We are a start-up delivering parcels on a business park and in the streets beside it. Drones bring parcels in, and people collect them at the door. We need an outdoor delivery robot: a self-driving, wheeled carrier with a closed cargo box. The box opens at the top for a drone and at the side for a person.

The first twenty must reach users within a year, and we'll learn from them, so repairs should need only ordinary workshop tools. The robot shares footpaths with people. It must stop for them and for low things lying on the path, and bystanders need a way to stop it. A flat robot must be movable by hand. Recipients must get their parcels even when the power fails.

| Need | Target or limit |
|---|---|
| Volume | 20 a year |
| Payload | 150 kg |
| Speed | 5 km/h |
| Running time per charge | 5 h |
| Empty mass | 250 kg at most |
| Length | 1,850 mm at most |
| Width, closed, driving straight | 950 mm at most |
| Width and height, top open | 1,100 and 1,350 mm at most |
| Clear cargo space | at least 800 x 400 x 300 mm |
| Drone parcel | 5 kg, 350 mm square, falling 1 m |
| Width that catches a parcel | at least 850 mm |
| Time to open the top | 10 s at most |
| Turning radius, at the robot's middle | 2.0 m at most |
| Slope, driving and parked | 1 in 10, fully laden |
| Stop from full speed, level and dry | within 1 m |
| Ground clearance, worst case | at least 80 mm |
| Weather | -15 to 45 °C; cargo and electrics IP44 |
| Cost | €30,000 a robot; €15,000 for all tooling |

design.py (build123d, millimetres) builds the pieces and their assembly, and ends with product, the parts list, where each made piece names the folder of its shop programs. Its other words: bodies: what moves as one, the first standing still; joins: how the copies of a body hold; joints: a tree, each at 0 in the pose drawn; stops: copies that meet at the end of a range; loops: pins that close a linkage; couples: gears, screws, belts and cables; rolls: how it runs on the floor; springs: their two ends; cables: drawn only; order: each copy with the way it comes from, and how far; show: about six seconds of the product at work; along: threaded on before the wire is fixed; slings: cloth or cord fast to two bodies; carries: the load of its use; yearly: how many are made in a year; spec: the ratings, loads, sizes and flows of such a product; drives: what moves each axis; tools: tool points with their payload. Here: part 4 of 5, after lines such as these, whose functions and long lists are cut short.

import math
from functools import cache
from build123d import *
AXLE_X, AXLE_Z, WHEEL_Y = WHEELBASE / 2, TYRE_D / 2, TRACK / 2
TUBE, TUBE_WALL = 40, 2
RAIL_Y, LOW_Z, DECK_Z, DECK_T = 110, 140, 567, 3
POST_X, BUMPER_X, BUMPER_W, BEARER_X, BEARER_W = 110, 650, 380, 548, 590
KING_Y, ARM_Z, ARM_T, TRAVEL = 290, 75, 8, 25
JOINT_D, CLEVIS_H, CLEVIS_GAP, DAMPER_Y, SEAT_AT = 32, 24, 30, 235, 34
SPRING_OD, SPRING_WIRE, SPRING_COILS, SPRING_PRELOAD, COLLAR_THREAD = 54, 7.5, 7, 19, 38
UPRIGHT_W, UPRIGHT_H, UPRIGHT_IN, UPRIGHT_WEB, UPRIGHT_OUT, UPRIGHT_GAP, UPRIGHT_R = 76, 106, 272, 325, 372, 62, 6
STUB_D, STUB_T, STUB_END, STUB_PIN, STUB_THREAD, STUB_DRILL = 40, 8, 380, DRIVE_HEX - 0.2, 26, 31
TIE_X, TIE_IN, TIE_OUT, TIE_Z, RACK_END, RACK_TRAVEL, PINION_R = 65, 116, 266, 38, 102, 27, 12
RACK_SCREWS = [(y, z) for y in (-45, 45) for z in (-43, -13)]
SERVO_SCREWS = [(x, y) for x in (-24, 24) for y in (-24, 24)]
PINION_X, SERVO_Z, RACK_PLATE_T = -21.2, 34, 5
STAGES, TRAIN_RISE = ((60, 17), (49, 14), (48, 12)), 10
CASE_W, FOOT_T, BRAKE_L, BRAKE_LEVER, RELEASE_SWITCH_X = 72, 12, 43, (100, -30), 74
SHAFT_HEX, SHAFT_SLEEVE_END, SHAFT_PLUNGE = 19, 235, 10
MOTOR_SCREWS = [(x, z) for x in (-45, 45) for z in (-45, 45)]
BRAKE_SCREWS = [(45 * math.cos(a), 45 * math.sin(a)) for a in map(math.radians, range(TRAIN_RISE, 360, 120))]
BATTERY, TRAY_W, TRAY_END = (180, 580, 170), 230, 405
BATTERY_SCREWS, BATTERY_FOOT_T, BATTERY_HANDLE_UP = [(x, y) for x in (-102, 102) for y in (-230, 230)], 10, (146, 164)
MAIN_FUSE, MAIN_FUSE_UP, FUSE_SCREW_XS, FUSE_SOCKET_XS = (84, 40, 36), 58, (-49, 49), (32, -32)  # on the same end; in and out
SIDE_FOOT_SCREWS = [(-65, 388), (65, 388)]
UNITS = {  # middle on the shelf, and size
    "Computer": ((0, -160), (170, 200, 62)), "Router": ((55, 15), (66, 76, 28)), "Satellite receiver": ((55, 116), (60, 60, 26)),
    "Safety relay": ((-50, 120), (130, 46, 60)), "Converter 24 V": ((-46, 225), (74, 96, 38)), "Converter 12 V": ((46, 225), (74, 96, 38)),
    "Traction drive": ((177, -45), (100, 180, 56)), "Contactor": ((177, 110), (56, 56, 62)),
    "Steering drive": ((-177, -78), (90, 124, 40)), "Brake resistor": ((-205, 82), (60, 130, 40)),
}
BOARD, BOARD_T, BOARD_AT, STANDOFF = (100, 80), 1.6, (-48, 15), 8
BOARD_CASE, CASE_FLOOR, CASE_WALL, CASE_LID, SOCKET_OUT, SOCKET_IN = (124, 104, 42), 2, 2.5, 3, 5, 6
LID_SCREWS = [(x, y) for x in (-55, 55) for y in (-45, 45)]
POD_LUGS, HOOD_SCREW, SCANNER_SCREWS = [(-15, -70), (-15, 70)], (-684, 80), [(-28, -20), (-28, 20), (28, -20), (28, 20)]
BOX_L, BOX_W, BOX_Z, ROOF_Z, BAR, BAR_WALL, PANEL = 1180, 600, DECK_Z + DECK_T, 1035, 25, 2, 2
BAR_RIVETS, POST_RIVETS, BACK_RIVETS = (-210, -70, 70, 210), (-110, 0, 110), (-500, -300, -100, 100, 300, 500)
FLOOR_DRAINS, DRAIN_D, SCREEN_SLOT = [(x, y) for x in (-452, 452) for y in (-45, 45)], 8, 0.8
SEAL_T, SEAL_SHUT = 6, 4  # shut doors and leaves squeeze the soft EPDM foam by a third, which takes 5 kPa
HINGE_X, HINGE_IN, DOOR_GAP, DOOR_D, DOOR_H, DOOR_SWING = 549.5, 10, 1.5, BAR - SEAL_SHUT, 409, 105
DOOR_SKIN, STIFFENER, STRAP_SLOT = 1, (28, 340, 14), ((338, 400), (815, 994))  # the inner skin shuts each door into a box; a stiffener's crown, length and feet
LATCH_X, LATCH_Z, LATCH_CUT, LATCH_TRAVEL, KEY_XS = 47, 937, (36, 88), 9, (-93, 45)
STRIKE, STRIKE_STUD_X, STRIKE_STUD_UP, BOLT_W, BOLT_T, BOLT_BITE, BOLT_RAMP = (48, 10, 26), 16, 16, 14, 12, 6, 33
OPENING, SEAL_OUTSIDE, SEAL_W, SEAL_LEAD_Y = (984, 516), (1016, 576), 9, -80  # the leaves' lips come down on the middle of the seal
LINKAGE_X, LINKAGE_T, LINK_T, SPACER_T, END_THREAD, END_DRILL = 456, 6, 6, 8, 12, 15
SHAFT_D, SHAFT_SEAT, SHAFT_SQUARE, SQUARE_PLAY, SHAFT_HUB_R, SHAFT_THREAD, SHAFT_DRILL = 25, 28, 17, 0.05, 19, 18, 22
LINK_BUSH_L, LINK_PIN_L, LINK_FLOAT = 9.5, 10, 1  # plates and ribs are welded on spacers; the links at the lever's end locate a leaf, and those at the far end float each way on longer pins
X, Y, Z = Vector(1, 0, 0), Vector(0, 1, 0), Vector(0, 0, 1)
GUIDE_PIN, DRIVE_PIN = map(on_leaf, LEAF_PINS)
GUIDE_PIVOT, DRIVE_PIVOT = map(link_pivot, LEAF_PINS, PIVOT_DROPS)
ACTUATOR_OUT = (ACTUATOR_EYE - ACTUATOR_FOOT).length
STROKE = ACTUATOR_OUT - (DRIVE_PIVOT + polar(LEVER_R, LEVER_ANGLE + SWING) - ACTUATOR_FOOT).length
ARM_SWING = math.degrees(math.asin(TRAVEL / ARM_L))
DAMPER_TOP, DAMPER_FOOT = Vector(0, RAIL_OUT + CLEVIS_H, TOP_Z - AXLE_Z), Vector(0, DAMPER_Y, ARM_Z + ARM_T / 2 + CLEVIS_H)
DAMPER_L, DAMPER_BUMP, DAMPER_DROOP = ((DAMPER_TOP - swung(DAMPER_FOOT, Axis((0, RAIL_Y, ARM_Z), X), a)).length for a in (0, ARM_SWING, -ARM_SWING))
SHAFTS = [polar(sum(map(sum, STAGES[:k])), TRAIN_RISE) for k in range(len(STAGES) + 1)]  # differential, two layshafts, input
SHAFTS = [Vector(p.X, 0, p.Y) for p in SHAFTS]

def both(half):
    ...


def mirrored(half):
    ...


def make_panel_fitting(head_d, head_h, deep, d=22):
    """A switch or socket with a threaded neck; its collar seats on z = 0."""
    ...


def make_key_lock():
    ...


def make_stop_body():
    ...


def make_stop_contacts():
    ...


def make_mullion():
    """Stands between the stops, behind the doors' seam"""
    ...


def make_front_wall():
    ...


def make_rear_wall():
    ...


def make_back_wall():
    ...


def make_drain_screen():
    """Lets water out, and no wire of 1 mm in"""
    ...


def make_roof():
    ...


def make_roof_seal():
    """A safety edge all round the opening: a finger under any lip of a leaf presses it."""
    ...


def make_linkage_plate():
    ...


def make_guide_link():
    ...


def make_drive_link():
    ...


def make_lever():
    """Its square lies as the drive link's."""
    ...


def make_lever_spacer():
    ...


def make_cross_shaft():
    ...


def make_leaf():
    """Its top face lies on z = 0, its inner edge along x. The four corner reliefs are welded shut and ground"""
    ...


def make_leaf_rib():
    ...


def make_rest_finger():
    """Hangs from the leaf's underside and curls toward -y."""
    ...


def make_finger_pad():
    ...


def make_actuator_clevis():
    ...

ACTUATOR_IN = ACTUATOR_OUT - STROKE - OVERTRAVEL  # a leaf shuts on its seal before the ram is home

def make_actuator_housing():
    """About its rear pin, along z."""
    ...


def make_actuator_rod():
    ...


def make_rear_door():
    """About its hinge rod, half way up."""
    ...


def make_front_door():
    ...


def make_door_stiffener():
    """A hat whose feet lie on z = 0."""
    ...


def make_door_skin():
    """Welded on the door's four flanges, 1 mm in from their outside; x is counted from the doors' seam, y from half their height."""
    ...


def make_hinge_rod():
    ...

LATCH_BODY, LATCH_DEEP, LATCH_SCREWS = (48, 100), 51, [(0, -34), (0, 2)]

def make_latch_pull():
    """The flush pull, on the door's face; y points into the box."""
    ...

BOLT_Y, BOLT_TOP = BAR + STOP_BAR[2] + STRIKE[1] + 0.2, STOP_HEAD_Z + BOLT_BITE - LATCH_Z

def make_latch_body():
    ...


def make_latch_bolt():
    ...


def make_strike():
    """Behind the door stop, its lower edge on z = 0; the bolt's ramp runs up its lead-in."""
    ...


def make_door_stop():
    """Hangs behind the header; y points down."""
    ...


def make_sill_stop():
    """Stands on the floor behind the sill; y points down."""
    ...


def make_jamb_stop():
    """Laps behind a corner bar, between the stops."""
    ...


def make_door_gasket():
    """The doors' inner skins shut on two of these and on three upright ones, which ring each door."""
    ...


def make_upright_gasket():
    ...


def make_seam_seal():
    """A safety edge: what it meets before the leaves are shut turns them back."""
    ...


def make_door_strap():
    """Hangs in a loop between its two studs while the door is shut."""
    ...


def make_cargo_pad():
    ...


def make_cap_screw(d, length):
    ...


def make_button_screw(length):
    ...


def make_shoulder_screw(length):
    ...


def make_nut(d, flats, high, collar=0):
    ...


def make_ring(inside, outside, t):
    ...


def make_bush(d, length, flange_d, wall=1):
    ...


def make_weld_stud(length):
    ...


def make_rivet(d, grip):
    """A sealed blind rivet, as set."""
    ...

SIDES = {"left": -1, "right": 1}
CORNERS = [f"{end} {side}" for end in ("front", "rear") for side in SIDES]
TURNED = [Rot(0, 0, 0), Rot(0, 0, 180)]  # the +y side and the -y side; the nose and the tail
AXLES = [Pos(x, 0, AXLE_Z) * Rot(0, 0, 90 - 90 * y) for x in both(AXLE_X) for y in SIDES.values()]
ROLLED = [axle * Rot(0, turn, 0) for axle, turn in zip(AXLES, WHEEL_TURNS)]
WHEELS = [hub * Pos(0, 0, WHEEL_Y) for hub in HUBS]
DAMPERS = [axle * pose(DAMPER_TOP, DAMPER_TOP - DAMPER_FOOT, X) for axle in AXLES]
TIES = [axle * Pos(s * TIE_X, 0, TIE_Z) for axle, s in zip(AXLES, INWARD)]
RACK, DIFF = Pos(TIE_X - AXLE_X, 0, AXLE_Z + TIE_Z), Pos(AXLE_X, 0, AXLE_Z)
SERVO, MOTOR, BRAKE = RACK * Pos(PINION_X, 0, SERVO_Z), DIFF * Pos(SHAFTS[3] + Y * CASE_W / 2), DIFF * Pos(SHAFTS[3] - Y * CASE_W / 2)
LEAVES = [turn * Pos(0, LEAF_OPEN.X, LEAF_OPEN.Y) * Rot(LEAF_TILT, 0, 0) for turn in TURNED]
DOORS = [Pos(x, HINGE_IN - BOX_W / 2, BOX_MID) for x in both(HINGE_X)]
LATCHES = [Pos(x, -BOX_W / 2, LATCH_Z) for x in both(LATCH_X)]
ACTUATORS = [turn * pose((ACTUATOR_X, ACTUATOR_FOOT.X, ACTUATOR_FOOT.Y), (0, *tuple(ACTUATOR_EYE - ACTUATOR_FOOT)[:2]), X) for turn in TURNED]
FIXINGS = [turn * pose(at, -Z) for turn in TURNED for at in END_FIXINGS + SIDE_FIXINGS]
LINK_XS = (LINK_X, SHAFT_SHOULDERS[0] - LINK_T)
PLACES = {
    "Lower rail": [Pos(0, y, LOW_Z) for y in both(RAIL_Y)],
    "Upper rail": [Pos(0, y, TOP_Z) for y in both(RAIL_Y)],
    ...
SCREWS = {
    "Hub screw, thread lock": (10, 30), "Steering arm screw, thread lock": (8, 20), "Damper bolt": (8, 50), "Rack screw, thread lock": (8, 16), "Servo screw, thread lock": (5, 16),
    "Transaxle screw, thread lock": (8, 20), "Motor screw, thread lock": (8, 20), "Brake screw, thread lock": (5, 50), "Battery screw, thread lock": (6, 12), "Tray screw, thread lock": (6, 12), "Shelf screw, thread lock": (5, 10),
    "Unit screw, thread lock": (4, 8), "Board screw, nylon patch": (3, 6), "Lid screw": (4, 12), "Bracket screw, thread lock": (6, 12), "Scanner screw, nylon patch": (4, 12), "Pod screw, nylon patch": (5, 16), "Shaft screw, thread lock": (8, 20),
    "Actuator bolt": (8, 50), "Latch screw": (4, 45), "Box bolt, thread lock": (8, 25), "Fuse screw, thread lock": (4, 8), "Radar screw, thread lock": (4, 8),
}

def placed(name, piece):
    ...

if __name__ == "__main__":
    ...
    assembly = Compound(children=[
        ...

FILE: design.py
        *placed("Drain screen", make_drain_screen()),  # Drain screen
        *placed("Roof", make_roof()),  # Roof
        *placed("Linkage plate", make_linkage_plate()),  # Linkage plate
        *placed("Actuator clevis", make_actuator_clevis()),  # Actuator clevis
        *placed("Door stop", make_door_stop()),  # Door stop
        *placed("Sill stop", make_sill_stop()),  # Sill stop
        *placed("Jamb stop", make_jamb_stop()),  # Jamb stop
        *placed("Mullion", make_mullion()),  # Mullion
        *placed("Strike stud", make_weld_stud(20)),  # Strike stud
        *placed("Strike", make_strike()),  # Strike
        *placed("Strike washer", make_ring(5.3, 10, 1)),  # Strike washer
        *placed("Strike nut", make_nut(5, 8, 4.7, 1.5)),  # Strike nut
        *placed("Door gasket", make_door_gasket()),  # Door gasket
        *placed("Upright gasket", make_upright_gasket()),  # Upright gasket
        *placed("Roof seal", make_roof_seal()),  # Roof seal
        *placed("Finger pad", make_finger_pad()),  # Finger pad
        *placed("Front wall", make_front_wall()),  # Front wall
        *placed("Rear wall", make_rear_wall()),  # Rear wall
        *placed("Back wall", make_back_wall()),  # Back wall
        *placed("Wall rivet", make_rivet(4, PANEL + BAR_WALL)),  # Wall rivet
        *placed("Shaft bush", make_bush(SHAFT_D, 16.5, 35, 1.5)),  # Shaft bush
        *placed("Cross shaft", make_cross_shaft()),  # Cross shaft
        *placed("Drive link", make_drive_link()),  # Drive link
        *placed("Guide link", make_guide_link()),  # Guide link
        *placed("Lever spacer", make_lever_spacer()),  # Lever spacer
        *placed("Lever", make_lever()),  # Lever
        *placed("Shaft washer", make_ring(8.4, 23, 4)),  # Shaft washer
        *placed("Shaft screw, thread lock", make_cap_screw(*SCREWS["Shaft screw, thread lock"])),  # Shaft screw, thread lock
        *placed("Link bush", make_bush(8, LINK_BUSH_L, 15)),  # Link bush
        *placed("Link pin, thread lock", make_shoulder_screw(LINK_PIN_L)),  # Link pin, thread lock
        *placed("Long link pin, thread lock", make_shoulder_screw(LINK_PIN_L + 2 * LINK_FLOAT)),  # Long link pin, thread lock
        *placed("Leaf", make_leaf()),  # Leaf
        *placed("Seam seal", make_seam_seal()),  # Seam seal
        *placed("Leaf rib", make_leaf_rib()),  # Leaf rib
        *placed("Rest finger", make_rest_finger()),  # Rest finger
        *placed("Finger screw, thread lock", make_button_screw(10)),  # Finger screw, thread lock
        *placed("Actuator housing", make_actuator_housing()),  # Actuator housing
        *placed("Actuator rod", make_actuator_rod()),  # Actuator rod
        *placed("Actuator bolt", make_cap_screw(*SCREWS["Actuator bolt"])),  # Actuator bolt
        *placed("Actuator nut", make_nut(8, 13, 6.8, 2.4)),  # Actuator nut
        *placed("Actuator pin, thread lock", make_shoulder_screw(22)),  # Actuator pin, thread lock
        *placed("Front door", make_front_door()),  # Front door
        *placed("Rear door", make_rear_door()),  # Rear door
        *placed("Door stiffener", make_door_stiffener()),  # Door stiffener
        *placed("Door rivet", make_rivet(3.2, PANEL + DOOR_SKIN)),  # Door rivet
        *placed("Door skin", make_door_skin()),  # Door skin
        *placed("Hinge rod", make_hinge_rod()),  # Hinge rod
        *placed("Hinge washer", make_ring(8.4, 16, 1.6)),  # Hinge washer
        *placed("Strap stud", make_weld_stud(10)),  # Strap stud
        *placed("Door strap", make_door_strap()),  # Door strap
        *placed("Strap washer", make_ring(5.3, 10, 1)),  # Strap washer
        *placed("Strap nut", make_nut(5, 8, 4.7, 1.5)),  # Strap nut
        *placed("Latch pull", make_latch_pull()),  # Latch pull
        *placed("Latch body", make_latch_body()),  # Latch body
        *placed("Latch bolt", make_latch_bolt()),  # Latch bolt
        *placed("Latch screw", make_cap_screw(*SCREWS["Latch screw"])),  # Latch screw
        *placed("Key lock", make_key_lock()),  # Key lock
        *placed("Key lock nut", make_nut(12, 14, 4)),  # Key lock nut
        *placed("Emergency stop button", make_stop_body()),  # Emergency stop button
        *placed("Emergency stop nut", make_ring(22, 29, 6)),  # Emergency stop nut
        *placed("Emergency stop contacts", make_stop_contacts()),  # Emergency stop contacts
        *placed("Deck connector", make_panel_fitting(30, 20, 24)),  # Deck connector
        *placed("Box washer", make_ring(8.4, 24, 2)),  # Box washer
        *placed("Box bolt, thread lock", make_cap_screw(*SCREWS["Box bolt, thread lock"])),  # Box bolt, thread lock
        *placed("Cargo pad", make_cargo_pad()),  # Cargo pad
    ])


# Names of copies
def every(*names):
    return [f"{name}-{k + 1}" for name in names for k in range(len(PLACES[name]))]


def share(k, n, *names):
    """The k-th of n equal shares of each piece's copies."""
    return [copy for name in names for size in [len(PLACES[name]) // n] for copy in every(name)[k * size:(k + 1) * size]]


def one(name, k=0):
    return every(name)[k]


def point(place, *p):
    return [round(v, 4) for v in (place * Pos(*p or (0, 0, 0))).position]


def way(place, v=Z):
    return [round(c, 6) for c in (place * Pos(v)).position - place.position]


def made(name, material, finish, **more):
    return {name: {"folder": name.lower().replace(" ", "_"), "material": material, "finish": finish, **more}}


def bought(name, what, material, finish, grams, *threads, **more):
    return {name: {"bought": what, "material": material, "finish": finish, "grams": grams, **({"threads": list(threads)} if threads else {}), **more}}


PITCHES = {3: 0.5, 4: 0.7, 5: 0.8, 6: 1, 8: 1.25, 10: 1.5, 12: 1.75, 16: 1, 22: 1.5, 38: 1.5}


def tapped(d, start, run, male=False, pitch=None):
    return {"male": male, "d": d, "pitch": pitch or PITCHES[d], "from": list(Vector(start)), "to": list(Vector(start) + run)}

def threaded(d, start, run, pitch=None):
    return tapped(d, start, run, True, pitch)


STEEL, S355, SHEET, EXTRUDED, STAINLESS = "mild steel S235", "structural steel S355", "aluminium 5052-H32", "aluminium 6061-T6", "stainless steel 304"
BLACK, WHITE, SLATE, NAVY, DOOR_WHITE = "#1d1f22 paint", "#f2f3f4 paint", "#2f3a4a paint", "#222b38 paint", "#dcdfdf paint"
CHASSIS = ["Lower rail", "Upper rail", "Post", "Bumper beam", "Deck bearer", "Outrigger", "Cross tie", "Nose beam", "Shelf angle", "Loom bar", "Rack plate", "Axle plate", "Toe bracket", "Damper clevis", "Nose bracket", "Battery tray",
           "Tray rib", "Pivot sleeve", "Fender stay", "Sill lug", "Outrigger cap", "Deck nut", "Radar plate"]
BARS = ["Sill bar", "Header bar", "Back bar", "End bar", "Corner bar", "Back corner bar", "Mullion"]
BOX_PLATES = ["Box floor", "Roof", "Linkage plate", "Actuator clevis", "Door stop", "Sill stop", "Jamb stop"]
MADE = [
    (STEEL, "dark grey paint", [*CHASSIS, "Pivot tube", "Side bracket", "Switch plate"]),
    (S355, "dark grey paint", ["Wishbone", "Drive link", "Guide link"]),
    (S355, "zinc steel", ["Steering arm", "Lever", "Lever spacer"]),
    ("steel C45", "zinc steel", ["Hub stub"]),
    ("alloy steel 42CrMo4", "zinc steel", ["Hub"]),
    ("spring steel", "black paint", ["Spring"]),
    ("stainless steel 303", "stainless steel", ["Pivot pin"]),
    ("aluminium 7075-T6", "dark grey anodised aluminium", ["Cross shaft"]),
    (STAINLESS, "stainless steel", ["Rest finger", "Hinge rod"]),
    (EXTRUDED, "anodised aluminium", ["Upright"]),
    (EXTRUDED, BLACK, BARS),
    (SHEET, BLACK, [*BOX_PLATES, "Front wall", "Rear wall", "Back wall", "Belly pan"]),
    (SHEET, NAVY, ["Leaf", "Leaf rib", "Deck"]),
    (SHEET, DOOR_WHITE, ["Front door", "Rear door", "Door skin"]),
    (SHEET, WHITE, ["Camera plate", "Hatch", "Switch bezel"]),
    (SHEET, "aluminium", ["Shelf", "Door stiffener"]),
    ("ASA", WHITE, ["End shell", "Side panel", "Right liner", "Left liner", "Side liner", "Camera bezel"]),
    ("ASA", NAVY, ["Deck skirt"]),
    ("ASA", SLATE, ["Hood", "Scanner pod"]),
    ("ASA", "#242424 plastic", ["Bumper insert", "Finger pad", "Sill block", "Right end boss", "Left end boss", "Right side boss", "Left side boss"]),
    ("foam", "black foam", ["Door gasket", "Upright gasket", "Cargo pad"]),
    ("FR4", "green", ["Controller board"]),
]
TRANSAXLE = "transaxle: oil-bath reducer gearbox 50:1 with differential, 270 N m peak"
TRACTION = "brushless motor 48 V 1000 W 3000 rpm, 3.2 N m, IP65, with Hall sensors and 1024-line encoder"
STEERING_RACK = "steering rack and pinion, sealed, stroke 54"
SERVO_UNIT = "servo gear motor 48 V 150 W with planetary reducer 50:1 and absolute encoder, 21 N m, 60 rpm"
CARDAN = "telescopic half shaft with two sealed universal joints, 170 to 190 between centres, hexagon 18"
DAMPER = f"coil-over damper, built to length: {round(2 * DAMPER_DROOP) / 2:g} eye to eye extended, {round(2 * DAMPER_BUMP) / 2:g} on its bump stop, stroke {DAMPER_DROOP - DAMPER_BUMP:.0f}, with threaded spring collar"
ACTUATOR = "electric linear actuator 24 V 2 A, 500 N, 16 mm/s, stroke 150, self-locking to 2000 N, with hand release, end switches and potentiometer, IP65"
WHEEL = "alloy wheel 12 x 4, PCD 100, with tubeless tyre 130/75 R12"
BALL_JOINT, INNER_TIE, OUTER_TIE = "sealed press-in ball joint 32, M12 with a locking patch", "axial ball joint M12 with a locking patch and tie rod", "sealed tie rod end M12, stud M10"
HUB_BEARING, BRAKE_UNIT = "sealed double-row angular contact ball bearing 30 x 55 x 32", "enclosed spring-applied brake 6 N m, 24 V, bore 14, with release lever and release switch 2 NC, IP66"
LATCH, BOARD_BOX = "electric slam latch 24 V with return spring, closed switch, inside release and cable release, IP65", "die-cast case 124 x 104 x 45 with gasket and eight M12 panel sockets on pigtails, IP67"
FISHEYE, STOP = "fisheye camera 12 V 2 W, IP67, M16 stem", "emergency stop switch, 22 mm hole, 40 mm red mushroom, 2 NC"
BOUGHT = [
    bought("Tray nut", "hexagon weld nut DIN 929 M6, steel", STEEL, "dark grey paint", 2.3, tapped(6, (0, 0, 0), Z * 5)),
    *(bought(name, "hexagon weld nut DIN 929 M5, steel", STEEL, "dark grey paint", 1.6, tapped(5, (0, 0, 0), Z * 4)) for name in ("Nose nut", "Side nut")),
    bought("Strap stud", "weld stud M5 x 10, ISO 13918 PT, aluminium", "aluminium", "aluminium", 0.5, threaded(5, (0, 0, 2), Z * 8)),
    bought("Strike stud", "weld stud M5 x 20, ISO 13918 PT, aluminium", "aluminium", "aluminium", 1, threaded(5, (0, 0, 2), Z * 18)),
    bought("Strike", "latch strike 48 x 26 x 10 with lead-in", "acetal (POM)", "black plastic", 16),
    bought("Door strap", "door check strap, polyester webbing 20 x 1.5, 350 between its eyelets", "polyester webbing", "black fabric", 12),
    bought("Shell washer", "large washer ISO 7093 M5", "stainless steel", "stainless steel", 1.2),
    bought("Nose sleeve", "flanged spacer sleeve 5.3 x 8 x 3.1, flange 16", "stainless steel", "stainless steel", 1.8),
    bought("Box washer", "large washer ISO 7093 M8", "stainless steel", "stainless steel", 6.2),
    bought("Shaft washer", "heavy hardened washer DIN 6340, 8.4 x 23 x 4", "zinc steel", "zinc steel", 11.3),
    *(bought(name, "sealed blind rivet 4 x 9.5, grip 3.5 to 5, domed head, aluminium", "aluminium", finish, 0.8, set=True) for name, finish in (("Pan rivet", "aluminium"), ("Wall rivet", "dark grey paint"))),
    bought("Door rivet", "sealed blind rivet 3.2 x 8, grip 2 to 3.5, domed head, aluminium", "aluminium", DOOR_WHITE, 0.4, set=True),
    bought("Pivot bush", "flanged plain bush 12 x 14 x 12, flange 20, plastic", "filled pa6 with solid lubricant", "dark grey plastic", 0.94),
    bought("Shaft bush", "flanged plain bush 25 x 28 x 16.5, flange 35, plastic", "filled pa6 with solid lubricant", "dark grey plastic", 3.74),
    bought("Link bush", "flanged plain bush 8 x 10 x 9.5, flange 15, plastic", "filled pa6 with solid lubricant", "dark grey plastic", 0.55),
    bought("Pivot circlip", "shaft circlip DIN 471 12 x 1, groove 11.5 x 1.1", "spring steel", "blackened spring steel", 0.496, flexible=True),
    bought("Bearing circlip", "bore circlip DIN 472 55 x 2, groove 58 x 2.15", "spring steel", "blackened spring steel", 9, flexible=True),
    bought("Ball joint housing", BALL_JOINT, "steel", "zinc steel", 95),
    bought("Ball joint stud", BALL_JOINT, "steel", "zinc steel", 65, threaded(12, (0, 0, UPRIGHT_H / 2 - ARM_Z), -Z * 18)),
    bought("Hub bearing outer", HUB_BEARING, "bearing steel", "steel", 165),
    bought("Hub bearing inner", HUB_BEARING, "bearing steel", "steel", 125),
    bought("Hub washer", "heavy hardened washer DIN 6340, 10.5 x 28 x 4", "zinc steel", "zinc steel", 16.6),
    bought("Tie rod socket", INNER_TIE, "steel", "zinc steel", 75, threaded(12, (0, RACK_END - TIE_IN, 0), -Y * 12)),
    bought("Tie rod", INNER_TIE, "steel", "zinc steel", 120, threaded(12, (0, TIE_OUT - TIE_IN - 26, 0), -Y * 40)),
    bought("Tie rod end", OUTER_TIE, "steel", "zinc steel", 80, tapped(12, (0, -48, 0), Y * 26)),
    bought("Tie rod stud", OUTER_TIE, "steel", "zinc steel", 38, threaded(10, (0, 0, UPRIGHT_H / 2 - TIE_Z + 22), -Z * 16)),
    bought("Damper body", DAMPER, "steel", "black paint", 480, threaded(COLLAR_THREAD, (0, 0, -23), -Z * 27)),
    bought("Damper rod", DAMPER, "steel", "chrome", 260),
    bought("Spring collar", DAMPER, "aluminium", "black paint", 30, tapped(COLLAR_THREAD, (0, 0, 0), Z * 8)),
    bought("Rim", WHEEL, "aluminium", "aluminium", 3600, inside="black paint"),
    bought("Tyre", WHEEL, "rubber", "black rubber", 4500),
    bought("Centre cap", "wheel centre cap 54", "abs", "black plastic", 18),
    bought("Wheel bolt", "wheel bolt M12 x 1.5 x 26, flanged, 17 across flats", "zinc steel", "chrome", 48, threaded(12, (0, 0, -26), Z * 24, 1.5)),
    bought("Rack housing", STEERING_RACK, "aluminium", "aluminium", 800, *(tapped(8, (POST_X - TUBE / 2 - TIE_X, y, z), -X * 13) for y, z in RACK_SCREWS), *(tapped(5, (PINION_X + x, y, SERVO_Z), -Z * 12) for x, y in SERVO_SCREWS)),
    bought("Rack bar", STEERING_RACK, "steel", "chrome", 560, *(tapped(12, (0, s * RACK_END, 0), -Y * s * 16) for s in (1, -1))),
    bought("Rack pinion", STEERING_RACK, "steel", "steel", 120),
    bought("Steering servo", SERVO_UNIT, "aluminium and steel", "black paint", 1900),
    bought("Steering servo shaft", SERVO_UNIT, "steel", "steel", 240),
    bought("Transaxle case", TRANSAXLE, "aluminium", "aluminium", 4200, *(tapped(8, SHAFTS[3] + (x, CASE_W / 2, z), -Y * 16) for x, z in MOTOR_SCREWS), *(tapped(5, SHAFTS[3] + (x, -CASE_W / 2, z), Y * 12) for x, z in BRAKE_SCREWS)),
    *(bought(name, TRANSAXLE, "steel", "steel", grams) for name, grams in (("Differential", 1700), ("Transaxle output", 330), ("Slow layshaft", 950), ("Fast layshaft", 780), ("Transaxle input", 250))),
    bought("Traction motor stator", TRACTION, "aluminium and steel", "black paint", 4600),
    bought("Traction motor rotor", TRACTION, "steel", "steel", 2200),
    bought("Brake body", BRAKE_UNIT, "steel", "zinc steel", 1650),
    bought("Brake disc", BRAKE_UNIT, "steel", "steel", 180),
    bought("Release switch", BRAKE_UNIT, "pa6", "black plastic", 12),
    *(bought(name, CARDAN, "steel", "zinc steel", grams) for name, grams in (("Inner yoke", 290), ("Half shaft", 480), ("Half shaft slider", 390), ("Joint cross", 60))),
    bought("Outer yoke", CARDAN, "steel", "zinc steel", 420, tapped(10, (0, STUB_END, 0), -Y * 26)),
    bought("Battery", "LiFePO4 battery pack 51.2 V 50 Ah with BMS protection, thermistor and fused charge port, IP65", "aluminium", "#26282b paint", 26000,
           *(tapped(6, (x, y, 0), Z * BATTERY_FOOT_T) for x, y in BATTERY_SCREWS), *(tapped(4, (x, -BATTERY[1] / 2, MAIN_FUSE_UP), Y * 8) for x in FUSE_SCREW_XS)),
    bought("Main fuse", "fuse 100 A 80 V in a sealed holder", "pa6", "black plastic", 150),
    bought("Branch fuse", "fuse 15 A 80 V in a panel holder with a screw cap, M22 neck, IP67", "pa6", "black plastic", 40, threaded(22, (0, 0, -1), -Z * 14)),
    bought("Isolator", "battery isolator switch 60 V 100 A, M22 neck, IP67", "pa6", "red plastic", 140, threaded(22, (0, 0, -1), -Z * 14)),
    bought("Charge socket", "charge socket 60 V 20 A with pilot contact and cap, M22 neck, IP67", "pa6", "black plastic", 45, threaded(22, (0, 0, -1), -Z * 14)),
    bought("Release knob", "pull knob for a Bowden cable, held in or out by its key, M22 neck", "zinc", "black plastic", 90, threaded(22, (0, 0, -1), -Z * 14)),
    bought("Deck connector", "keyed bulkhead connector, 12 poles and a coaxial contact, M22 neck, IP67", "pa6", "black plastic", 40, threaded(22, (0, 0, -1), -Z * 14)),
    bought("Panel nut", "ring nut M22 x 1.5", "pa6", "black plastic", 4, tapped(22, (0, 0, 0), Z * 6)),
    *(bought(name, what, "aluminium", finish, grams) for name, what, finish, grams in (
        ("Computer", "fanless navigation computer 12 V 45 W with CAN, Ethernet and four camera inputs, IP65", "black paint", 2400),
        ("Router", "LTE router 12 V 5 W, IP65", "grey paint", 180),
        ("Satellite receiver", "RTK satellite receiver with inertial unit, 5 V 2 W, IP65", "red paint", 110),
        ("Safety relay", "configurable two-channel safety relay 24 V with ten inputs, encoder input for speed and direction, three separate 6 A contacts and radio stop receiver, IP65", "yellow plastic", 420),
        ("Converter 24 V", "dc converter 48 V to 24 V, 10 A, fused, potted", "aluminium", 450),
        ("Converter 12 V", "dc converter 48 V to 12 V, 10 A, fused, potted", "aluminium", 450),
        ("Traction drive", "brushless motor controller 48 V, 25 A lasting, 60 A peak, CAN, brake output, brake chopper, fused 15 A auxiliary output, IP65", "aluminium", 1300),
        ("Contactor", "sealed dc contactor 100 A with precharge, coil 24 V", "black plastic", 380),
        ("Steering drive", "servo drive 48 V, 5 A lasting, 12 A peak, CAN, IP65", "blue paint", 480),
        ("Brake resistor", "braking resistor 4 ohm, 400 W for five minutes, in a finned case with thermal switch, IP65", "aluminium", 520))),
    bought("Standoff", "male-female hexagon standoff M3 x 8 + 6, 5.5 across flats, brass", "brass", "brass", 1.78, threaded(3, (0, 0, -0.75), -Z * 5.25), tapped(3, (0, 0, STANDOFF), -Z * 6)),
    bought("Board case", BOARD_BOX, "aluminium", "grey paint", 235, *(tapped(4, (x, y, BOARD_CASE[2]), -Z * 12) for x, y in LID_SCREWS)),
    bought("Case lid", BOARD_BOX, "aluminium", "grey paint", 200),
    bought("Antenna", "LTE and satellite antenna puck, M12 stem", "abs", "black plastic", 110, threaded(12, (0, 0, 0), -Z * 12, 1)),
    bought("Bumper switch", "self-adhesive safety edge switch 20 x 23, 456 long, 2 NC", "rubber EPDM", "black rubber", 140),
    bought("Seam seal", "self-adhesive sealing safety edge switch 8 x 6, 1002 long", "foam", "black foam", 25),
    bought("Roof seal", f"self-adhesive sealing safety edge switch {SEAL_W} x {SEAL_T}, as a frame {SEAL_OUTSIDE[0]} x {SEAL_OUTSIDE[1]}", "foam", "black foam", 85),
    bought("Radar", "safety radar 60 GHz, 24 V 2 W, field 120 x 60 degrees, with two protective-field outputs and a loop-through socket, IP67", "pa6", "black plastic", 110),
    bought("Drain screen", f"self-adhesive drain screen 18 x 0.5, slots {SCREEN_SLOT}", "stainless steel", "stainless steel", 0.9),
    *(bought(name, f"blue LED light strip 24 V 1 W, potted, self-adhesive, {side}", "silicone", "#5aa9ff plastic", 4) for name, side in (("Right lamp", "right"), ("Left lamp", "left"))),
    bought("Camera", FISHEYE, "aluminium", "grey paint", 45, threaded(16, (0, 0, 0), -Z * 16)),
    bought("Camera dome", FISHEYE, "glass", "#101216 plastic", 15),
    bought("Camera nut", "panel nut M16 x 1, 19 across flats", "brass", "chrome", 5, tapped(16, (0, 0, 0), Z * 5)),
    bought("Antenna nut", "panel nut M12 x 1, 14 across flats", "brass", "chrome", 2, tapped(12, (0, 0, 0), Z * 4, pitch=1)),
    bought("Scanner", "laser scanner (lidar) 12 V 8 W with two protective-field outputs, IP67", "aluminium", "#141414 plastic", 600, *(tapped(4, (x, y, 0), Z * 9) for x, y in SCANNER_SCREWS)),
    bought("Link pin, thread lock", "shoulder screw 8 x 10, thread M6 x 6, stainless", "stainless steel", "stainless steel", 9.3, threaded(6, (0, 0, 0), -Z * 6)),
    bought("Long link pin, thread lock", "shoulder screw 8 x 12, thread M6 x 6, stainless", "stainless steel", "stainless steel", 10.1, threaded(6, (0, 0, 0), -Z * 6)),
    bought("Actuator pin, thread lock", "shoulder screw 8 x 22, thread M6 x 6, hardened 12.9", "zinc steel", "zinc steel", 14, threaded(6, (0, 0, 0), -Z * 6)),
    bought("Actuator housing", ACTUATOR, "aluminium", "aluminium", 900),
    bought("Actuator rod", ACTUATOR, "stainless steel", "chrome", 320),
    bought("Latch pull", "flush door pull 46 x 98", "pa6", "black plastic", 45, *(tapped(4, (x, 16, z), -Y * 12) for x, z in LATCH_SCREWS)),
    bought("Latch body", LATCH, "pa6", "black plastic", 210),
    bought("Latch bolt", LATCH, "stainless steel", "stainless steel", 55),
    bought("Key lock", "cylinder lock that pulls a Bowden cable, M12 neck, IP65", "brass", "chrome", 28, threaded(12, (0, 0, -18), -Z * 15, 1)),
    bought("Key lock nut", "panel nut M12 x 1, 14 across flats", "brass", "chrome", 2, tapped(12, (0, 0, 0), Z * 4, pitch=1)),
    bought("Emergency stop button", STOP, "pa6", "red plastic", 28, threaded(22, (0, 0, -0.5), -Z * 12.5)),
    bought("Emergency stop nut", STOP, "pa6", "grey plastic", 4, tapped(22, (0, 0, 0), Z * 6)),
    bought("Emergency stop contacts", STOP, "pa6", "grey plastic", 28),
    *({name: {"bought": f"ISO4762 M{d}x{length}", "finish": "stainless steel"}} for name, (d, length) in SCREWS.items()),
    *({name: {"bought": what, "finish": finish}} for name, what, finish in (
        ("Tie rod jam nut", "ISO4035 M12", "zinc steel"), ("Tie rod nut", "ISO7040 M10", "zinc steel"), ("Damper nut", "ISO7040 M8", "stainless steel"), ("Actuator nut", "ISO7040 M8", "stainless steel"),
        ("Strap nut", "ISO7040 M5", "stainless steel"), ("Strap washer", "ISO7089 M5", "stainless steel"), ("Strike nut", "ISO7040 M5", "stainless steel"), ("Strike washer", "ISO7089 M5", "stainless steel"),
        ("Pivot set screw, thread lock", "ISO4026 M5x6", "stainless steel"), ("Shell insert", "INSERT M5x8", "brass"), ("Shell screw, nylon patch", "ISO7380 M5x12", "stainless steel"),
        ("Nose screw, nylon patch", "ISO7380 M5x12", "stainless steel"), ("Side screw, nylon patch", "ISO7380 M5x12", "stainless steel"), ("Finger screw, thread lock", "ISO7380 M5x10", "stainless steel"),
        ("Hood screw", "TAPPING 4.2x13", "stainless steel"), ("Hinge washer", "NYLON M8", "black plastic"))),
]

bodies, joints, loops, stops, springs, slings, joins, order = {"frame": []}, [], [], [], [], [], [], []


def joint(name, kind, on, moves, at, axis, **more):
    joints.append({"name": name, "type": kind, "on": on, "moves": moves, "at": at, "axis": axis, **more})


def loop(a, b, at, axis, **more):
    loops.append({"between": [a, b], "at": at, "axis": axis, **more})


def join(kind, a, b):
    """Joins the copies of a to those of b in turn; the shorter list is spread over the longer."""
    n = max(len(a), len(b))
    joins.extend([a[k * len(a) // n], b[k * len(b) // n], kind] for k in range(n))


# Running gear. Pivots, ball joints and dampers have no range of their own: they follow the suspension and the steering
for k, (c, axle, damper, tie, rolled) in enumerate(zip(CORNERS, AXLES, DAMPERS, TIES, ROLLED)):
    fore, out, rear = way(axle, X), way(axle, Y), k >= 2
    arm_pieces = ("Pivot tube", "Wishbone", "Pivot bush", "Ball joint housing")
    bodies[f"{c} lower arm"] = share(2 * k, 8, *arm_pieces)
    bodies[f"{c} upper arm"] = share(2 * k + 1, 8, *arm_pieces, "Damper clevis", "Damper bolt", "Damper nut")
    bodies[f"{c} upright"] = share(k, 4, "Upright", "Ball joint stud", "Hub bearing outer", "Bearing circlip", "Steering arm", "Steering arm screw, thread lock", "Tie rod stud", "Tie rod nut")
    bodies[f"{c} wheel"] = [*share(k, 4, "Hub bearing inner", "Hub", "Hub washer", "Hub screw, thread lock", "Rim", "Tyre", "Centre cap", "Wheel bolt"), one("Outer yoke" if rear else "Hub stub", k % 2)]
    bodies[f"{c} tie rod"] = share(k, 4, "Tie rod", "Tie rod jam nut", "Tie rod end")
    bodies[f"{c} damper"] = share(k, 4, "Damper body", "Spring collar")
    bodies[f"{c} piston"] = share(k, 4, "Damper rod")
    joint(f"{c} suspension", "hinge", "frame", f"{c} lower arm", point(axle, 0, RAIL_Y, -ARM_Z), fore, range=list(both(round(ARM_SWING, 2))))  # a wheel rises over a bump, and droops into a hollow
    joint(f"{c} upper pivot", "hinge", "frame", f"{c} upper arm", point(axle, 0, RAIL_Y, ARM_Z), fore)
    joint(f"{c} kingpin", "ball", f"{c} lower arm", f"{c} upright", point(axle, 0, KING_Y, -ARM_Z), [0, 0, 1])
    joint(f"{c} wheel", "hinge", f"{c} upright", f"{c} wheel", point(axle, 0, WHEEL_Y, 0), [0, 1, 0])
    joint(f"{c} tie rod", "ball", "frame" if rear else "rack", f"{c} tie rod", point(tie, 0, TIE_IN, 0), out)
    joint(f"{c} damper eye", "hinge", "frame", f"{c} damper", point(damper), fore)
    joint(f"{c} damper", "slide", f"{c} damper", f"{c} piston", point(damper, 0, 0, -100), way(damper))
    loop(f"{c} upper arm", f"{c} upright", point(axle, 0, KING_Y, ARM_Z), [0, 0, 1], type="ball")
    loop(f"{c} tie rod", f"{c} upright", point(tie, 0, TIE_OUT, 0), [0, 0, 1], type="ball")
    loop(f"{c} piston", f"{c} upper arm", point(axle, DAMPER_FOOT), fore)
    stops += [{"joint": f"{c} suspension", "at": at, "between": share(k, 4, "Damper rod", "Damper body")} for at in both(round(ARM_SWING, 2))]
    springs.append({"copy": one("Spring", k), "from": [f"{c} piston", point(damper, 0, 0, SEAT_AT - DAMPER_L)], "to": [f"{c} damper", point(damper, 0, 0, -SEAT_AT)]})
    if rear:
        bodies[f"{c} output"] = share(k - 2, 2, "Transaxle output", "Inner yoke")
        bodies[f"{c} inner cross"], bodies[f"{c} outer cross"] = ([cross] for cross in share(k - 2, 2, "Joint cross"))
        bodies[f"{c} half shaft"], bodies[f"{c} slider"] = share(k - 2, 2, "Half shaft"), share(k - 2, 2, "Half shaft slider")
        joint(f"{c} output", "hinge", "frame", f"{c} output", point(axle, 0, 40, 0), [0, 1, 0])
        joint(f"{c} inner cross", "hinge", f"{c} output", f"{c} inner cross", point(axle, 0, RAIL_Y, 0), way(rolled, X))
        joint(f"{c} half shaft", "hinge", f"{c} inner cross", f"{c} half shaft", point(axle, 0, RAIL_Y, 0), way(rolled))
        joint(f"{c} plunge", "slide", f"{c} half shaft", f"{c} slider", point(axle, 0, SHAFT_SLEEVE_END - 30, 0), out)
        joint(f"{c} outer cross", "hinge", f"{c} slider", f"{c} outer cross", point(axle, 0, KING_Y, 0), way(rolled))
        for x in both(18):
            loop(f"{c} outer cross", f"{c} wheel", point(rolled, x, KING_Y, 0), way(rolled, X))

bodies["rack"] = ["Rack bar-1", *every("Tie rod socket")[:2]]
bodies["pinion"] = every("Rack pinion", "Steering servo shaft")
joints.insert(0, {"name": "steering", "type": "slide", "on": "frame", "moves": "rack", "at": point(RACK), "axis": [0, 1, 0], "range": list(both(RACK_TRAVEL))})
joint("pinion", "hinge", "frame", "pinion", point(SERVO), [0, 0, 1])
stops += [{"joint": "steering", "at": at, "between": [socket, "Rack housing-1"]} for at, socket in zip((RACK_TRAVEL, -RACK_TRAVEL), every("Tie rod socket"))]
couples = [{"follows": "pinion", "drive": "steering", "ratio": math.degrees(1 / PINION_R), "between": ["Rack pinion-1", "Rack bar-1"], "unit": True}]
TRAIN = {"traction": every("Differential"), "slow layshaft": every("Slow layshaft"), "fast layshaft": every("Fast layshaft"), "motor rotor": every("Transaxle input", "Traction motor rotor", "Brake disc")}
bodies |= TRAIN
for name, at in zip(TRAIN, SHAFTS):
    joint(name, "hinge", "frame", name, point(DIFF, at), [0, 1, 0])
for before, name, (wheel, pinion) in zip(TRAIN, list(TRAIN)[1:], STAGES):
    couples.append({"follows": name, "drive": before, "ratio": -wheel / pinion, "between": [TRAIN[name][0], TRAIN[before][0]], "unit": True})
# Straight ahead both outputs turn with the differential's cage; in a bend they part by the same amount each way
couples += [{"follows": f"{c} output", "drive": "traction", "ratio": 1, "between": [output, "Differential-1"], "unit": True} for c, output in zip(CORNERS[2:], every("Transaxle output"))]

# Roof leaves and doors
for k, (side, turn, actuator) in enumerate(zip(("right", "left"), TURNED, ACTUATORS)):
    along, bushes, pins = way(turn, X), share(k, 2, "Link bush"), share(k, 2, "Link pin, thread lock", "Long link pin, thread lock")
    bodies[f"{side} crank"] = [*share(k, 2, "Cross shaft", "Drive link", "Lever spacer", "Lever", "Shaft washer", "Shaft screw, thread lock", "Actuator pin, thread lock"), *bushes[2::3]]
    bodies[f"{side} leaf"] = [*share(k, 2, "Leaf", "Leaf rib", "Rest finger", "Finger screw, thread lock"), *pins[1::3], *pins[2::3]]
    bodies[f"{side} actuator"], bodies[f"{side} ram"] = [one("Actuator housing", k)], [one("Actuator rod", k)]
    joint(f"{side} actuator eye", "hinge", "frame", f"{side} actuator", point(actuator), along)
    joint(f"{side} roof", "slide", f"{side} actuator", f"{side} ram", point(actuator, 0, 0, ACTUATOR_IN - 30), way(actuator), range=[-round(STROKE, 2), 0])
    joint(f"{side} crank", "hinge", "frame", f"{side} crank", point(turn, 0, DRIVE_PIVOT.X, DRIVE_PIVOT.Y), along)
    joint(f"{side} leaf", "hinge", f"{side} crank", f"{side} leaf", point(turn, 0, DRIVE_PIN.X, DRIVE_PIN.Y), along)
    loop(f"{side} ram", f"{side} crank", point(actuator, 0, 0, ACTUATOR_OUT), along)
    stops.append({"joint": f"{side} roof", "at": 0, "between": [one("Rest finger", 5 * k + 2), one("Finger pad", 5 * k + 2)]})
    for n, x in enumerate(x + LINK_T / 2 for x in LINK_XS):
        guide = f"{side} guide link {n + 1}"
        bodies[guide] = [one("Guide link", 2 * k + n), *bushes[3 * n:3 * n + 2]]
        joint(guide, "hinge", "frame", guide, point(turn, x, GUIDE_PIVOT.X, GUIDE_PIVOT.Y), along)
        loop(guide, f"{side} leaf", point(turn, x, GUIDE_PIN.X, GUIDE_PIN.Y), along)
        join("press", bushes[3 * n:3 * n + 3], [one(link, 2 * k + n) for link in ("Guide link", "Guide link", "Drive link")])
bodies["left leaf"] += every("Seam seal")
for k, (name, door, latch) in enumerate(zip(("front", "rear"), DOORS, LATCHES)):
    leaf = f"{name.title()} door-1"
    bodies[f"{name} door"] = [leaf, *share(k, 2, "Door stiffener", "Door rivet", "Door skin", "Latch pull", "Latch body", "Latch screw"), *share(2 * k, 4, "Strap stud", "Strap washer", "Strap nut")]
    bodies[f"{name} latch"] = [one("Latch bolt", k)]
    slings.append([one("Door strap", k), f"{name} door", "frame"])
    join("weld", share(k, 2, "Strap stud"), [leaf, "Door stop-1"])
    join("weld", share(k, 2, "Door skin"), [leaf])
    join("stake", share(k, 2, "Door rivet"), [leaf])
    joint(f"{name} door", "hinge", "frame", f"{name} door", point(door), [0, 0, 2 * k - 1], range=[0, DOOR_SWING], after={f"{name} latch": LATCH_TRAVEL}, holds_by=share(k, 2, "Latch bolt", "Strike"))
    joint(f"{name} latch", "slide", f"{name} door", f"{name} latch", point(latch, 0, BOLT_Y + BOLT_T / 2, 35), [0, 0, -1], range=[0, LATCH_TRAVEL], holds_by=share(k, 2, "Latch bolt", "Latch body"))

# Joins: the chassis and the box frame are welded; liners, inserts and bosses are solvent-bonded to their panels, and the panels unscrew
for post, (lower, upper) in zip(every("Post"), 4 * [*zip(every("Lower rail"), every("Upper rail"))]):
    join("weld", [post], [lower, upper])
join("weld", 2 * every("Lower rail"), every("Bumper beam"))
join("weld", every("Pivot sleeve"), every("Post"))
join("weld", every("Fender stay"), every("Deck bearer"))
join("weld", every("Sill lug"), every("Bumper beam"))
join("weld", every("Radar plate"), every("Bumper beam"))
join("weld", every("Outrigger cap"), every("Outrigger"))
join("weld", every("Tray rib"), every("Lower rail")[::-1])
join("weld", every("Tray rib"), every("Battery tray"))
join("weld", 2 * every("Upper rail"), every("Deck bearer"))
join("weld", every("Upper rail")[::-1], every("Outrigger"))
join("weld", every("Upper rail"), ["Cross tie-1"])
join("weld", every("Nose beam"), [one("Post", k) for k in (0, 1, 6, 7)])
join("weld", every("Nose beam"), every("Nose bracket"))
join("weld", every("Post")[2:6], every("Shelf angle"))
join("weld", every("Post"), every("Loom bar"))
for nut, plate in (("Tray nut", "Battery tray"), ("Nose nut", "Nose bracket"), ("Side nut", "Side bracket")):
    join("weld", every(nut), every(plate))
join("weld", every("Post")[2:4], every("Rack plate"))
join("weld", every("Post")[4:6], every("Toe bracket"))
join("weld", every("Post")[4:6] + every("Toe bracket"), ["Cross tie-2"])
join("weld", every("Lower rail"), every("Axle plate"))
join("weld", every("Lower rail"), every("Battery tray"))
join("weld", every("Damper clevis")[::2], 2 * every("Upper rail"))
join("weld", every("Damper clevis")[1::2], every("Wishbone")[1::2])
join("weld", every("Pivot tube"), every("Wishbone"))
join("weld", every("Deck nut"), [*["Deck bearer-1"] * 2, "Outrigger-2", "Outrigger-1", *["Deck bearer-2"] * 2])
join("press", every("Pivot bush"), every("Pivot tube"))
join("press", every("Ball joint housing"), every("Wishbone"))
join("press", every("Hub bearing outer"), every("Upright"))
join("press", every("Hub bearing inner"), every("Hub"))
join("press", every("Centre cap"), every("Rim"))  # its skirt is six spring legs that snap into the bore
join("press", every("Inner yoke"), every("Transaxle output"))  # plugged on the hexagon, where a wire ring snaps in
for name in ("Bumper switch", "Sill block"):
    join("glue", every(name), every("Bumper insert"))
for name in ("Bumper insert", "Right lamp", "Left lamp", "Right liner", "Left liner", "Right end boss", "Left end boss"):
    join("glue", every(name), every("End shell"))
for name in ("Side liner", "Right side boss", "Deck skirt"):
    join("glue", every(name), every("Side panel"))
join("glue", every("Camera bezel"), every("End shell", "Camera plate"))
join("glue", every("Left side boss"), every("Side panel")[::-1])
for k in range(2):
    join("press", share(k, 2, "Shell insert"), [*share(k, 2, "Right end boss", "Left end boss", "Sill block", "Sill block", "Right side boss"), one("Left side boss", 1 - k)])
join("weld", every("End bar"), ["Sill bar-1", "Header bar-1"])
join("weld", every("End bar"), every("Back bar"))
join("weld", every("Corner bar", "Back corner bar"), ["Sill bar-1", "Back bar-1"])
join("weld", every("Corner bar", "Back corner bar"), ["Header bar-1", "Back bar-2"])
join("weld", ["Sill bar-1", "Back bar-1", "End bar-1", "End bar-2", *every("Actuator clevis")], ["Box floor-1"])
join("weld", ["Header bar-1", "Back bar-2", "End bar-3", "End bar-4"], ["Roof-1"])
join("weld", every("Linkage plate"), 2 * ["Header bar-1", "Back bar-2"])
join("weld", ["Door stop-1", "Sill stop-1"], ["Header bar-1", "Sill bar-1"])
join("weld", every("Jamb stop"), every("Corner bar"))
join("weld", every("Mullion"), ["Door stop-1", "Sill stop-1"])
join("weld", every("Strike stud"), ["Door stop-1"])
join("glue", every("Hinge rod"), ["Sill bar-1"])  # with retaining compound
join("weld", every("Leaf rib"), every("Leaf"))
join("press", every("Shaft bush"), [one("Linkage plate", k) for k in (0, 1, 1, 0)])
join("glue", every("Roof seal", "Seam seal", "Door gasket"), ["Roof-1", "Leaf-2", "Sill stop-1", "Door stop-1"])
join("glue", every("Upright gasket"), ["Jamb stop-1", "Mullion-1", "Jamb stop-2"])
join("glue", every("Finger pad"), ["Roof-1"])
join("glue", every("Drain screen"), ["Box floor-1"])
join("glue", every("Cargo pad"), ["Box floor-1", "Cargo pad-1"])
join("stake", every("Pan rivet"), every("Belly pan"))  # blind rivets, here and in the walls and doors: a mandrel upsets their far end
join("stake", every("Pan rivet"), 4 * every("Lower rail"))
join("stake", every("Door rivet"), every("Door stiffener"))
# Each wall is bedded in polyurethane sealant on its four bars, and riveted to all of them
WALL_BARS = [*((every("End bar")[k::2], [one("Back corner bar", k), one("Corner bar", k)][::1 - 2 * k], BAR_RIVETS) for k in range(2)), (every("Back bar"), every("Back corner bar")[::-1], BACK_RIVETS)]
rivets = iter(every("Wall rivet"))
for wall, (level, upright, row) in zip(every("Front wall", "Rear wall", "Back wall"), WALL_BARS):
    join("glue", level + upright, [wall])
    for bar, rivet in zip([*len(row) * level, *(bar for bar in upright for _ in POST_RIVETS)], rivets):
        join("stake", [rivet], [wall, bar])


# Order of assembly
def put(copies, comes=None, travel=None, **more):
    return {"put": copies, **({"from": list(comes), "travel": travel} if comes else {}), **more}


def along_own(copies, travel=40, sign=1):
    """Each copy goes in along its own z; those that share a direction share a step."""
    ways = {}
    for copy in copies:
        name, _, k = copy.rpartition("-")
        ways.setdefault(tuple(c + 0.0 for c in way(PLACES[name][int(k) - 1], Z * sign)), []).append(copy)
    return [put(group, comes, travel) for comes, group in ways.items()]


def led(copies, *moves):
    """Goes in round corners: the moves are from its place outward."""
    return put(copies, path=[list(move) for move in moves])


def group(name, steps, *moves):
    return [{"group": name, "steps": steps}, led([f"@{name}"], *moves)]


def pair(name, comes, travel):
    """The two copies of a piece, from opposite sides."""
    return [put([copy], way(turn, comes), travel) for copy, turn in zip(every(name), TURNED)]


def cased_board(k):
    return [step for name, travel in (("Board case", 40), ("Standoff", 50), ("Controller board", 50), ("Board screw, nylon patch", 50), ("Case lid", 20), ("Lid screw", 20)) for step in along_own(share(k, 2, name), travel)]


order += [
    put(every("Lower rail")), put(every("Axle plate"), Z, 60), *group("tray", [put(every("Battery tray")), *along_own(every("Tray nut"), 20)], Z * 60),
    *pair("Tray rib", Y, 300), *pair("Bumper beam", -X, 60), *pair("Sill lug", -X, 60), put(every("Radar plate"), Z, 40), put(every("Post"), Z, 420), *along_own(every("Pivot sleeve"), 60), put(every("Rack plate"), X, 60),
    put(every("Toe bracket"), X, 60), put(["Cross tie-2"], -X, 60), *pair("Shelf angle", X, 60), put(every("Loom bar"), Z, 150), put(every("Upper rail"), Z, 60), put([*every("Deck bearer", "Outrigger"), "Cross tie-1"], Z, 60),
    put(every("Deck nut"), Z, 60), *along_own(every("Outrigger cap")), put(every("Fender stay"), Z, 60), *along_own(every("Damper clevis")[::2], 60), put(every("Nose beam")[:2], -X, 60), put(every("Nose beam")[2:], X, 60),
    *(step for k in range(2) for step in group(f"nose bracket {k + 1}", [put(share(k, 2, "Nose bracket")), *along_own(share(k, 2, "Nose nut"), 80)], Z * 60)),
    put(["Antenna-1"], Z, 30), led(["Antenna nut-1"], -Z * 120, -X * 260),
    *(step for k, s in enumerate((-1, 1)) for step in (put(share(k, 4, "Camera", "Camera dome"), X * s, 40), led(share(k, 4, "Camera nut"), -X * 20 * s, -Z * 120, X * 60 * s))),
    put(every("Belly pan"), -Z, 40), *along_own(every("Pan rivet"), 20),
    *group("traction", [
        put(every("Transaxle case", "Differential", "Transaxle output", "Slow layshaft", "Fast layshaft", "Transaxle input")), put(every("Traction motor stator", "Traction motor rotor"), Y, 60),
        *along_own(every("Motor screw, thread lock")), put(every("Brake body", "Brake disc", "Release switch"), -Y, 60), *along_own(every("Brake screw, thread lock"), 60)], X * 520),
    *along_own(every("Transaxle screw, thread lock")),
    *(put(share(k, 2, "Inner yoke", "Half shaft", "Half shaft slider", "Outer yoke", "Joint cross"), Y * s, 100) for k, s in enumerate(SIDES.values())),
    *group("steering", [put(every("Rack housing", "Rack bar", "Rack pinion")), put(every("Steering servo", "Steering servo shaft"), Z, 50), *along_own(every("Servo screw, thread lock"))], Y * 260),
    *along_own(every("Rack screw, thread lock"), 65),
]
for k, (c, axle, damper) in enumerate(zip(CORNERS, AXLES, DAMPERS)):
    out, middle = Vector(way(axle, Y)), X if k < 2 else -X
    knuckle = [put(share(k, 4, "Upright")), put(share(k, 4, "Hub bearing outer", "Hub bearing inner"), out, 50), put(share(k, 4, "Bearing circlip"), out, 20), put(share(k, 4, "Hub"), out, 60)]
    if k < 2:
        knuckle += [put([one("Hub stub", k)], -out, 120)]
    for n, up in ((2 * k, -Z), (2 * k + 1, Z)):
        arm = [put([one("Pivot tube", n)]), put([one("Wishbone", n)], out, 30), *([put([one("Damper clevis", n)], Z, 30)] if n % 2 else []), *along_own(share(n, 8, "Pivot bush"), 20)]
        knuckle += [put(share(n, 8, "Ball joint housing", "Ball joint stud"), up, 30), *group(f"{c} arm {n % 2 + 1}", arm, up * 40)]
    order += [
        put(share(k, 4, "Tie rod socket", "Tie rod"), out, 60), put(share(k, 4, "Tie rod jam nut"), out, 40), *group(f"{c} corner", knuckle, out * 300),
        put([one("Pivot pin", 2 * k)], -middle, 300), put([one("Pivot pin", 2 * k + 1)], middle, 300), *along_own(share(k, 4, "Pivot circlip"), 5),
        put(share(k, 4, "Hub washer"), out, 30), put(share(k, 4, "Hub screw, thread lock"), out, 40), put(share(k, 4, "Tie rod end", "Tie rod stud"), out, 160),
        put(share(k, 4, "Steering arm"), Z, 60), *along_own(share(k, 4, "Steering arm screw, thread lock", "Tie rod nut")),
        *group(f"{c} coil-over", [put(share(k, 4, "Damper body", "Damper rod")), put(share(k, 4, "Spring"), way(damper), 200), put(share(k, 4, "Spring collar"), way(damper), 60)], out * 100, middle * 90, out * 150),
        *(led([bolt], Vector(way(PLACES["Damper bolt"][2 * k + n])) * 55, leave) for n, (bolt, leave) in enumerate(zip(share(k, 4, "Damper bolt"), (Z * 100, out * 250)))), *along_own(share(k, 4, "Damper nut"), 20),
    ]
order += [
    *along_own(every("Pivot set screw, thread lock"), 20), *along_own(every("Radar")), *along_own(every("Radar screw, thread lock")),
    *group("electronics", [
        put(every("Shelf")), put(every(*UNITS), Z, 40), *along_own(every("Unit screw, thread lock")), *cased_board(0)], -Y * 740),
    *along_own(every("Shelf screw, thread lock")), put(every("Switch plate"), Y, 100), *along_own(every("Tray screw, thread lock")[:2]), *along_own(every("Isolator", "Charge socket", "Release knob", "Branch fuse"), 50),
    *along_own(every("Panel nut")[:-1], 30, -1),
]
for k, (end, turn) in enumerate(zip(("nose", "tail"), TURNED)):
    ahead = Vector(way(turn, -X))
    order += [
        *group(end, [
            put([one("End shell", k)]), put([one("Bumper insert", k)], -ahead, 450), put([one("Sill block", k)], -ahead, 350), put(share(k, 2, "Right end boss", "Left end boss"), -Z, 440),
            put(share(k, 2, "Shell insert")[:4], -Z, 440), put(share(k, 2, "Right liner", "Left liner"), -ahead, 320), put(share(k, 2, "Right lamp", "Left lamp", "Bumper switch"), ahead, 150)], ahead * 450),
        *along_own(share(k, 2, "Nose sleeve")), *along_own(share(k, 2, "Nose screw, nylon patch")),
        *group(f"{end} scanner", [put([one("Scanner pod", k)]), put([one("Scanner", k)], Z, 60), *along_own(share(k, 2, "Scanner screw, nylon patch"), 100)], Z * 150),
        *along_own(share(k, 2, "Pod screw, nylon patch"), 130), put([one("Hood", k)], Z, 130), *along_own(share(k, 2, "Hood screw")),
    ]
box = [
    put(["Box floor-1"]), put(["Sill bar-1", "Back bar-1"], Z, 40), put(every("End bar")[:2], Z, 40), put(every("Sill stop"), Z, 60), put(every("Actuator clevis"), Z, 40), put(every("Corner bar", "Back corner bar"), Z, 40),
    put(["Header bar-1", "Back bar-2"], Z, 40), put(every("End bar")[2:], Z, 40), put(every("Door stop"), Y, 40), put(every("Jamb stop", "Mullion"), Y, 40), put(every("Linkage plate"), Z, 250), put(every("Roof"), Z, 40),
    put([*every("Strap stud")[1::2], *every("Strike stud")], Y, 40), put(every("Roof seal", "Finger pad"), Z, 20), put(every("Door gasket"), -Y, 40), put(every("Upright gasket"), -Y, 40),
    *(led(share(k, 2, "Drain screen"), Z * 30, X * 100 * s, Z * 480) for k, s in enumerate((1, -1))),
    *(put(every(name), Y, 30) for name in ("Strike", "Strike washer", "Strike nut")),
    *(step for k, door in enumerate(("Front door", "Rear door")) for step in group(door.lower(), [
        put(every(door)), put([one("Strap stud", 2 * k), *share(k, 2, "Door stiffener")], Y, 30), *along_own(share(k, 2, "Door rivet"), 20), put([one("Door skin", k)], Y, 30)], -Y * 40)),
    put(every("Hinge washer"), -Y, 40), put(every("Hinge rod"), -Z, 480), led(every("Door strap"), Y * 60, -Z * 80, Y * 600),
    *(led(share(k, 2, name), Y * 9, X * 30 * s, Y * 50, -Z * 80, Y * 600) for name in ("Strap washer", "Strap nut") for k, s in enumerate((-1, 1))), put(every("Latch pull"), -Y, 30),
    *(led(share(k, 2, "Latch body", "Latch bolt"), Y * 22, -Z * 120) for k in range(2)), *along_own(every("Latch screw"), 50), *along_own(every("Key lock"), 50), led(every("Key lock nut"), Y * 20, Z * 60),
    *along_own(every("Shaft bush"), 20), put(["Antenna-2"], Z, 30), put(["Antenna nut-2"], -Z, 30),
]
for k, (side, turn) in enumerate(zip(("right", "left"), TURNED)):
    end, bushes = Vector(way(turn, X)), share(k, 2, "Link bush")
    box += [put([one("Cross shaft", k)], end, 1100)]
    for n, (s, off) in enumerate(((1, 20), (-1, 7))):
        box += [
            *group(f"{side} guide link {n + 1}", [put([one("Guide link", 2 * k + n)]), *along_own(bushes[3 * n:3 * n + 2], 20)], Z * 150),
            *group(f"{side} drive link {n + 1}", [put([one("Drive link", 2 * k + n)]), *along_own([bushes[3 * n + 2]], 20)], end * s * off, Z * 150),
        ]
    box += [
        *group(f"{side} leaf", [
            put([one("Leaf", k)]), put(share(k, 2, "Leaf rib", "Rest finger"), way(LEAVES[k], -Z), 40), *along_own(share(k, 2, "Finger screw, thread lock")), *along_own(every("Seam seal")[:k], 20)], Z * 200),
        *along_own(share(k, 2, "Link pin, thread lock", "Long link pin, thread lock"), 24), put([one("Lever spacer", k)], end, 30), led([one("Lever", k)], end * 8, -Z * 60), *along_own(share(k, 2, "Shaft washer"), 20),
        *along_own(share(k, 2, "Shaft screw, thread lock"), 24),
        {**led(share(k, 2, "Actuator housing", "Actuator rod"), Z * 24, end * 150), "turn": {"at": point(ACTUATORS[k]), "axis": list(end), "angle": 20}},
        led(share(k, 2, "Actuator bolt"), -end * 55, Z * 60, Y * 600), led(share(k, 2, "Actuator nut"), end * 20, Z * 40), led(share(k, 2, "Actuator pin, thread lock"), end * 35, -Z * 60),
    ]
box += [*cased_board(1), put(every("Deck connector"), Z, 80), put(every("Panel nut")[-1:], -Z, 30)]

order += [
    put(every("Deck"), Z, 80), *group("cargo box", box, Z * 100), *(led([washer], Z * 20, -Y * math.copysign(30, at.position.Y), Z * 50) for washer, at in zip(every("Box washer"), PLACES["Box washer"])),
    *along_own(every("Box bolt, thread lock"), 70), *(put([layer], Z, 660) for layer in every("Cargo pad")),
    *(step for k, (wall, out) in enumerate((("Rear wall", X), ("Back wall", Y), ("Front wall", -X))) for step in group(wall.lower(), [
        put(every(wall)), put([one("Emergency stop button", k)], out, 40), put([one("Emergency stop nut", k)], -out, 20), put([one("Emergency stop contacts", k)], -out, 20)], out * 60)),
    *along_own(every("Wall rivet"), 20),
]
# The battery and the sides go on under the bolted box, and come off again in the reverse order
order += [
    put(every("Battery"), -Y, 720), *along_own(every("Battery screw, thread lock")), *along_own(every("Main fuse")), *along_own(every("Fuse screw, thread lock")),
    *(step for k, s in enumerate((1, -1)) for step in group(f"side camera {k + 1}", [
        put(share(k, 2, "Side bracket")), *along_own(share(k, 2, "Side nut"), 60), put(share(k + 2, 4, "Camera", "Camera dome"), Y * s, 40), put(share(k + 2, 4, "Camera nut"), -Y * s, 150)], Y * 60 * s)),
    *(led([screw], Z * 30, X * math.copysign(50, x), Y * math.copysign(100, y)) for screw, (x, y) in zip(every("Tray screw, thread lock")[2:], mirrored(SIDE_FOOT_SCREWS))),
    *along_own(every("Bracket screw, thread lock"), 60),
    *(step for k, s in enumerate((1, -1)) for step in group(f"side {k + 1}", [
        put([one("Side panel", k)]), put([one("Right side boss", k), one("Left side boss", 1 - k)], -Z, 60), put(share(k, 2, "Shell insert")[4:], -Z, 20), put(share(k, 2, "Side liner"), Y * s, 100),
        *along_own([one("Deck skirt", k)])], Y * 130 * s)),
    *pair("Camera plate", Y, 40), *along_own(every("Hatch", "Switch bezel")), *along_own(every("Side screw, nylon patch")), *along_own(every("Camera bezel")),
    *(led([one(name, k)], -Z * 30, Y * math.copysign(150, fixing.position.Y) if fixing.position.Z > AXLE_Z else -Z * 60) for name in ("Shell washer", "Shell screw, nylon patch") for k, fixing in enumerate(FIXINGS)),
]
for k, wheel in enumerate(WHEELS):
    order += [put(share(k, 4, "Rim", "Tyre"), way(wheel), 160), *along_own(share(k, 4, "Wheel bolt", "Centre cap"))]


def run(start, moves):
    """The corners of a run: "z440 x-70,y20" goes to z = 440, then to x = -70 and y = 20 at once."""
    corners = [Vector(start)]
    for move in moves.split():
        stop = dict(zip("xyz", corners[-1])) | {part[0]: float(part[1:]) for part in move.split(",")}
        corners.append(Vector(*stop.values()))
    return corners


def cord(d, colour, corners):
    """Through corners of (body, point); bends have a radius of four diameters."""
    ways = [(q - p).normalized() for (_, p), (_, q) in zip(corners, corners[1:])]
    through = [(*corners[0], ways[0])]
    for (body, p), before, after in zip(corners[1:], ways, ways[1:]):
        back = max(4 * d * math.tan(math.radians(before.get_angle(after) / 2)), 2 * d)
        through += [(body, p - before * back, before), (body, p + after * back, after)]
    through.append((*corners[-1], ways[-1]))
    return {"d": d, "finish": f"{colour} rubber", "through": [[body, [round(v, 2) for v in p], [round(v, 4) for v in along]] for body, p, along in through]}
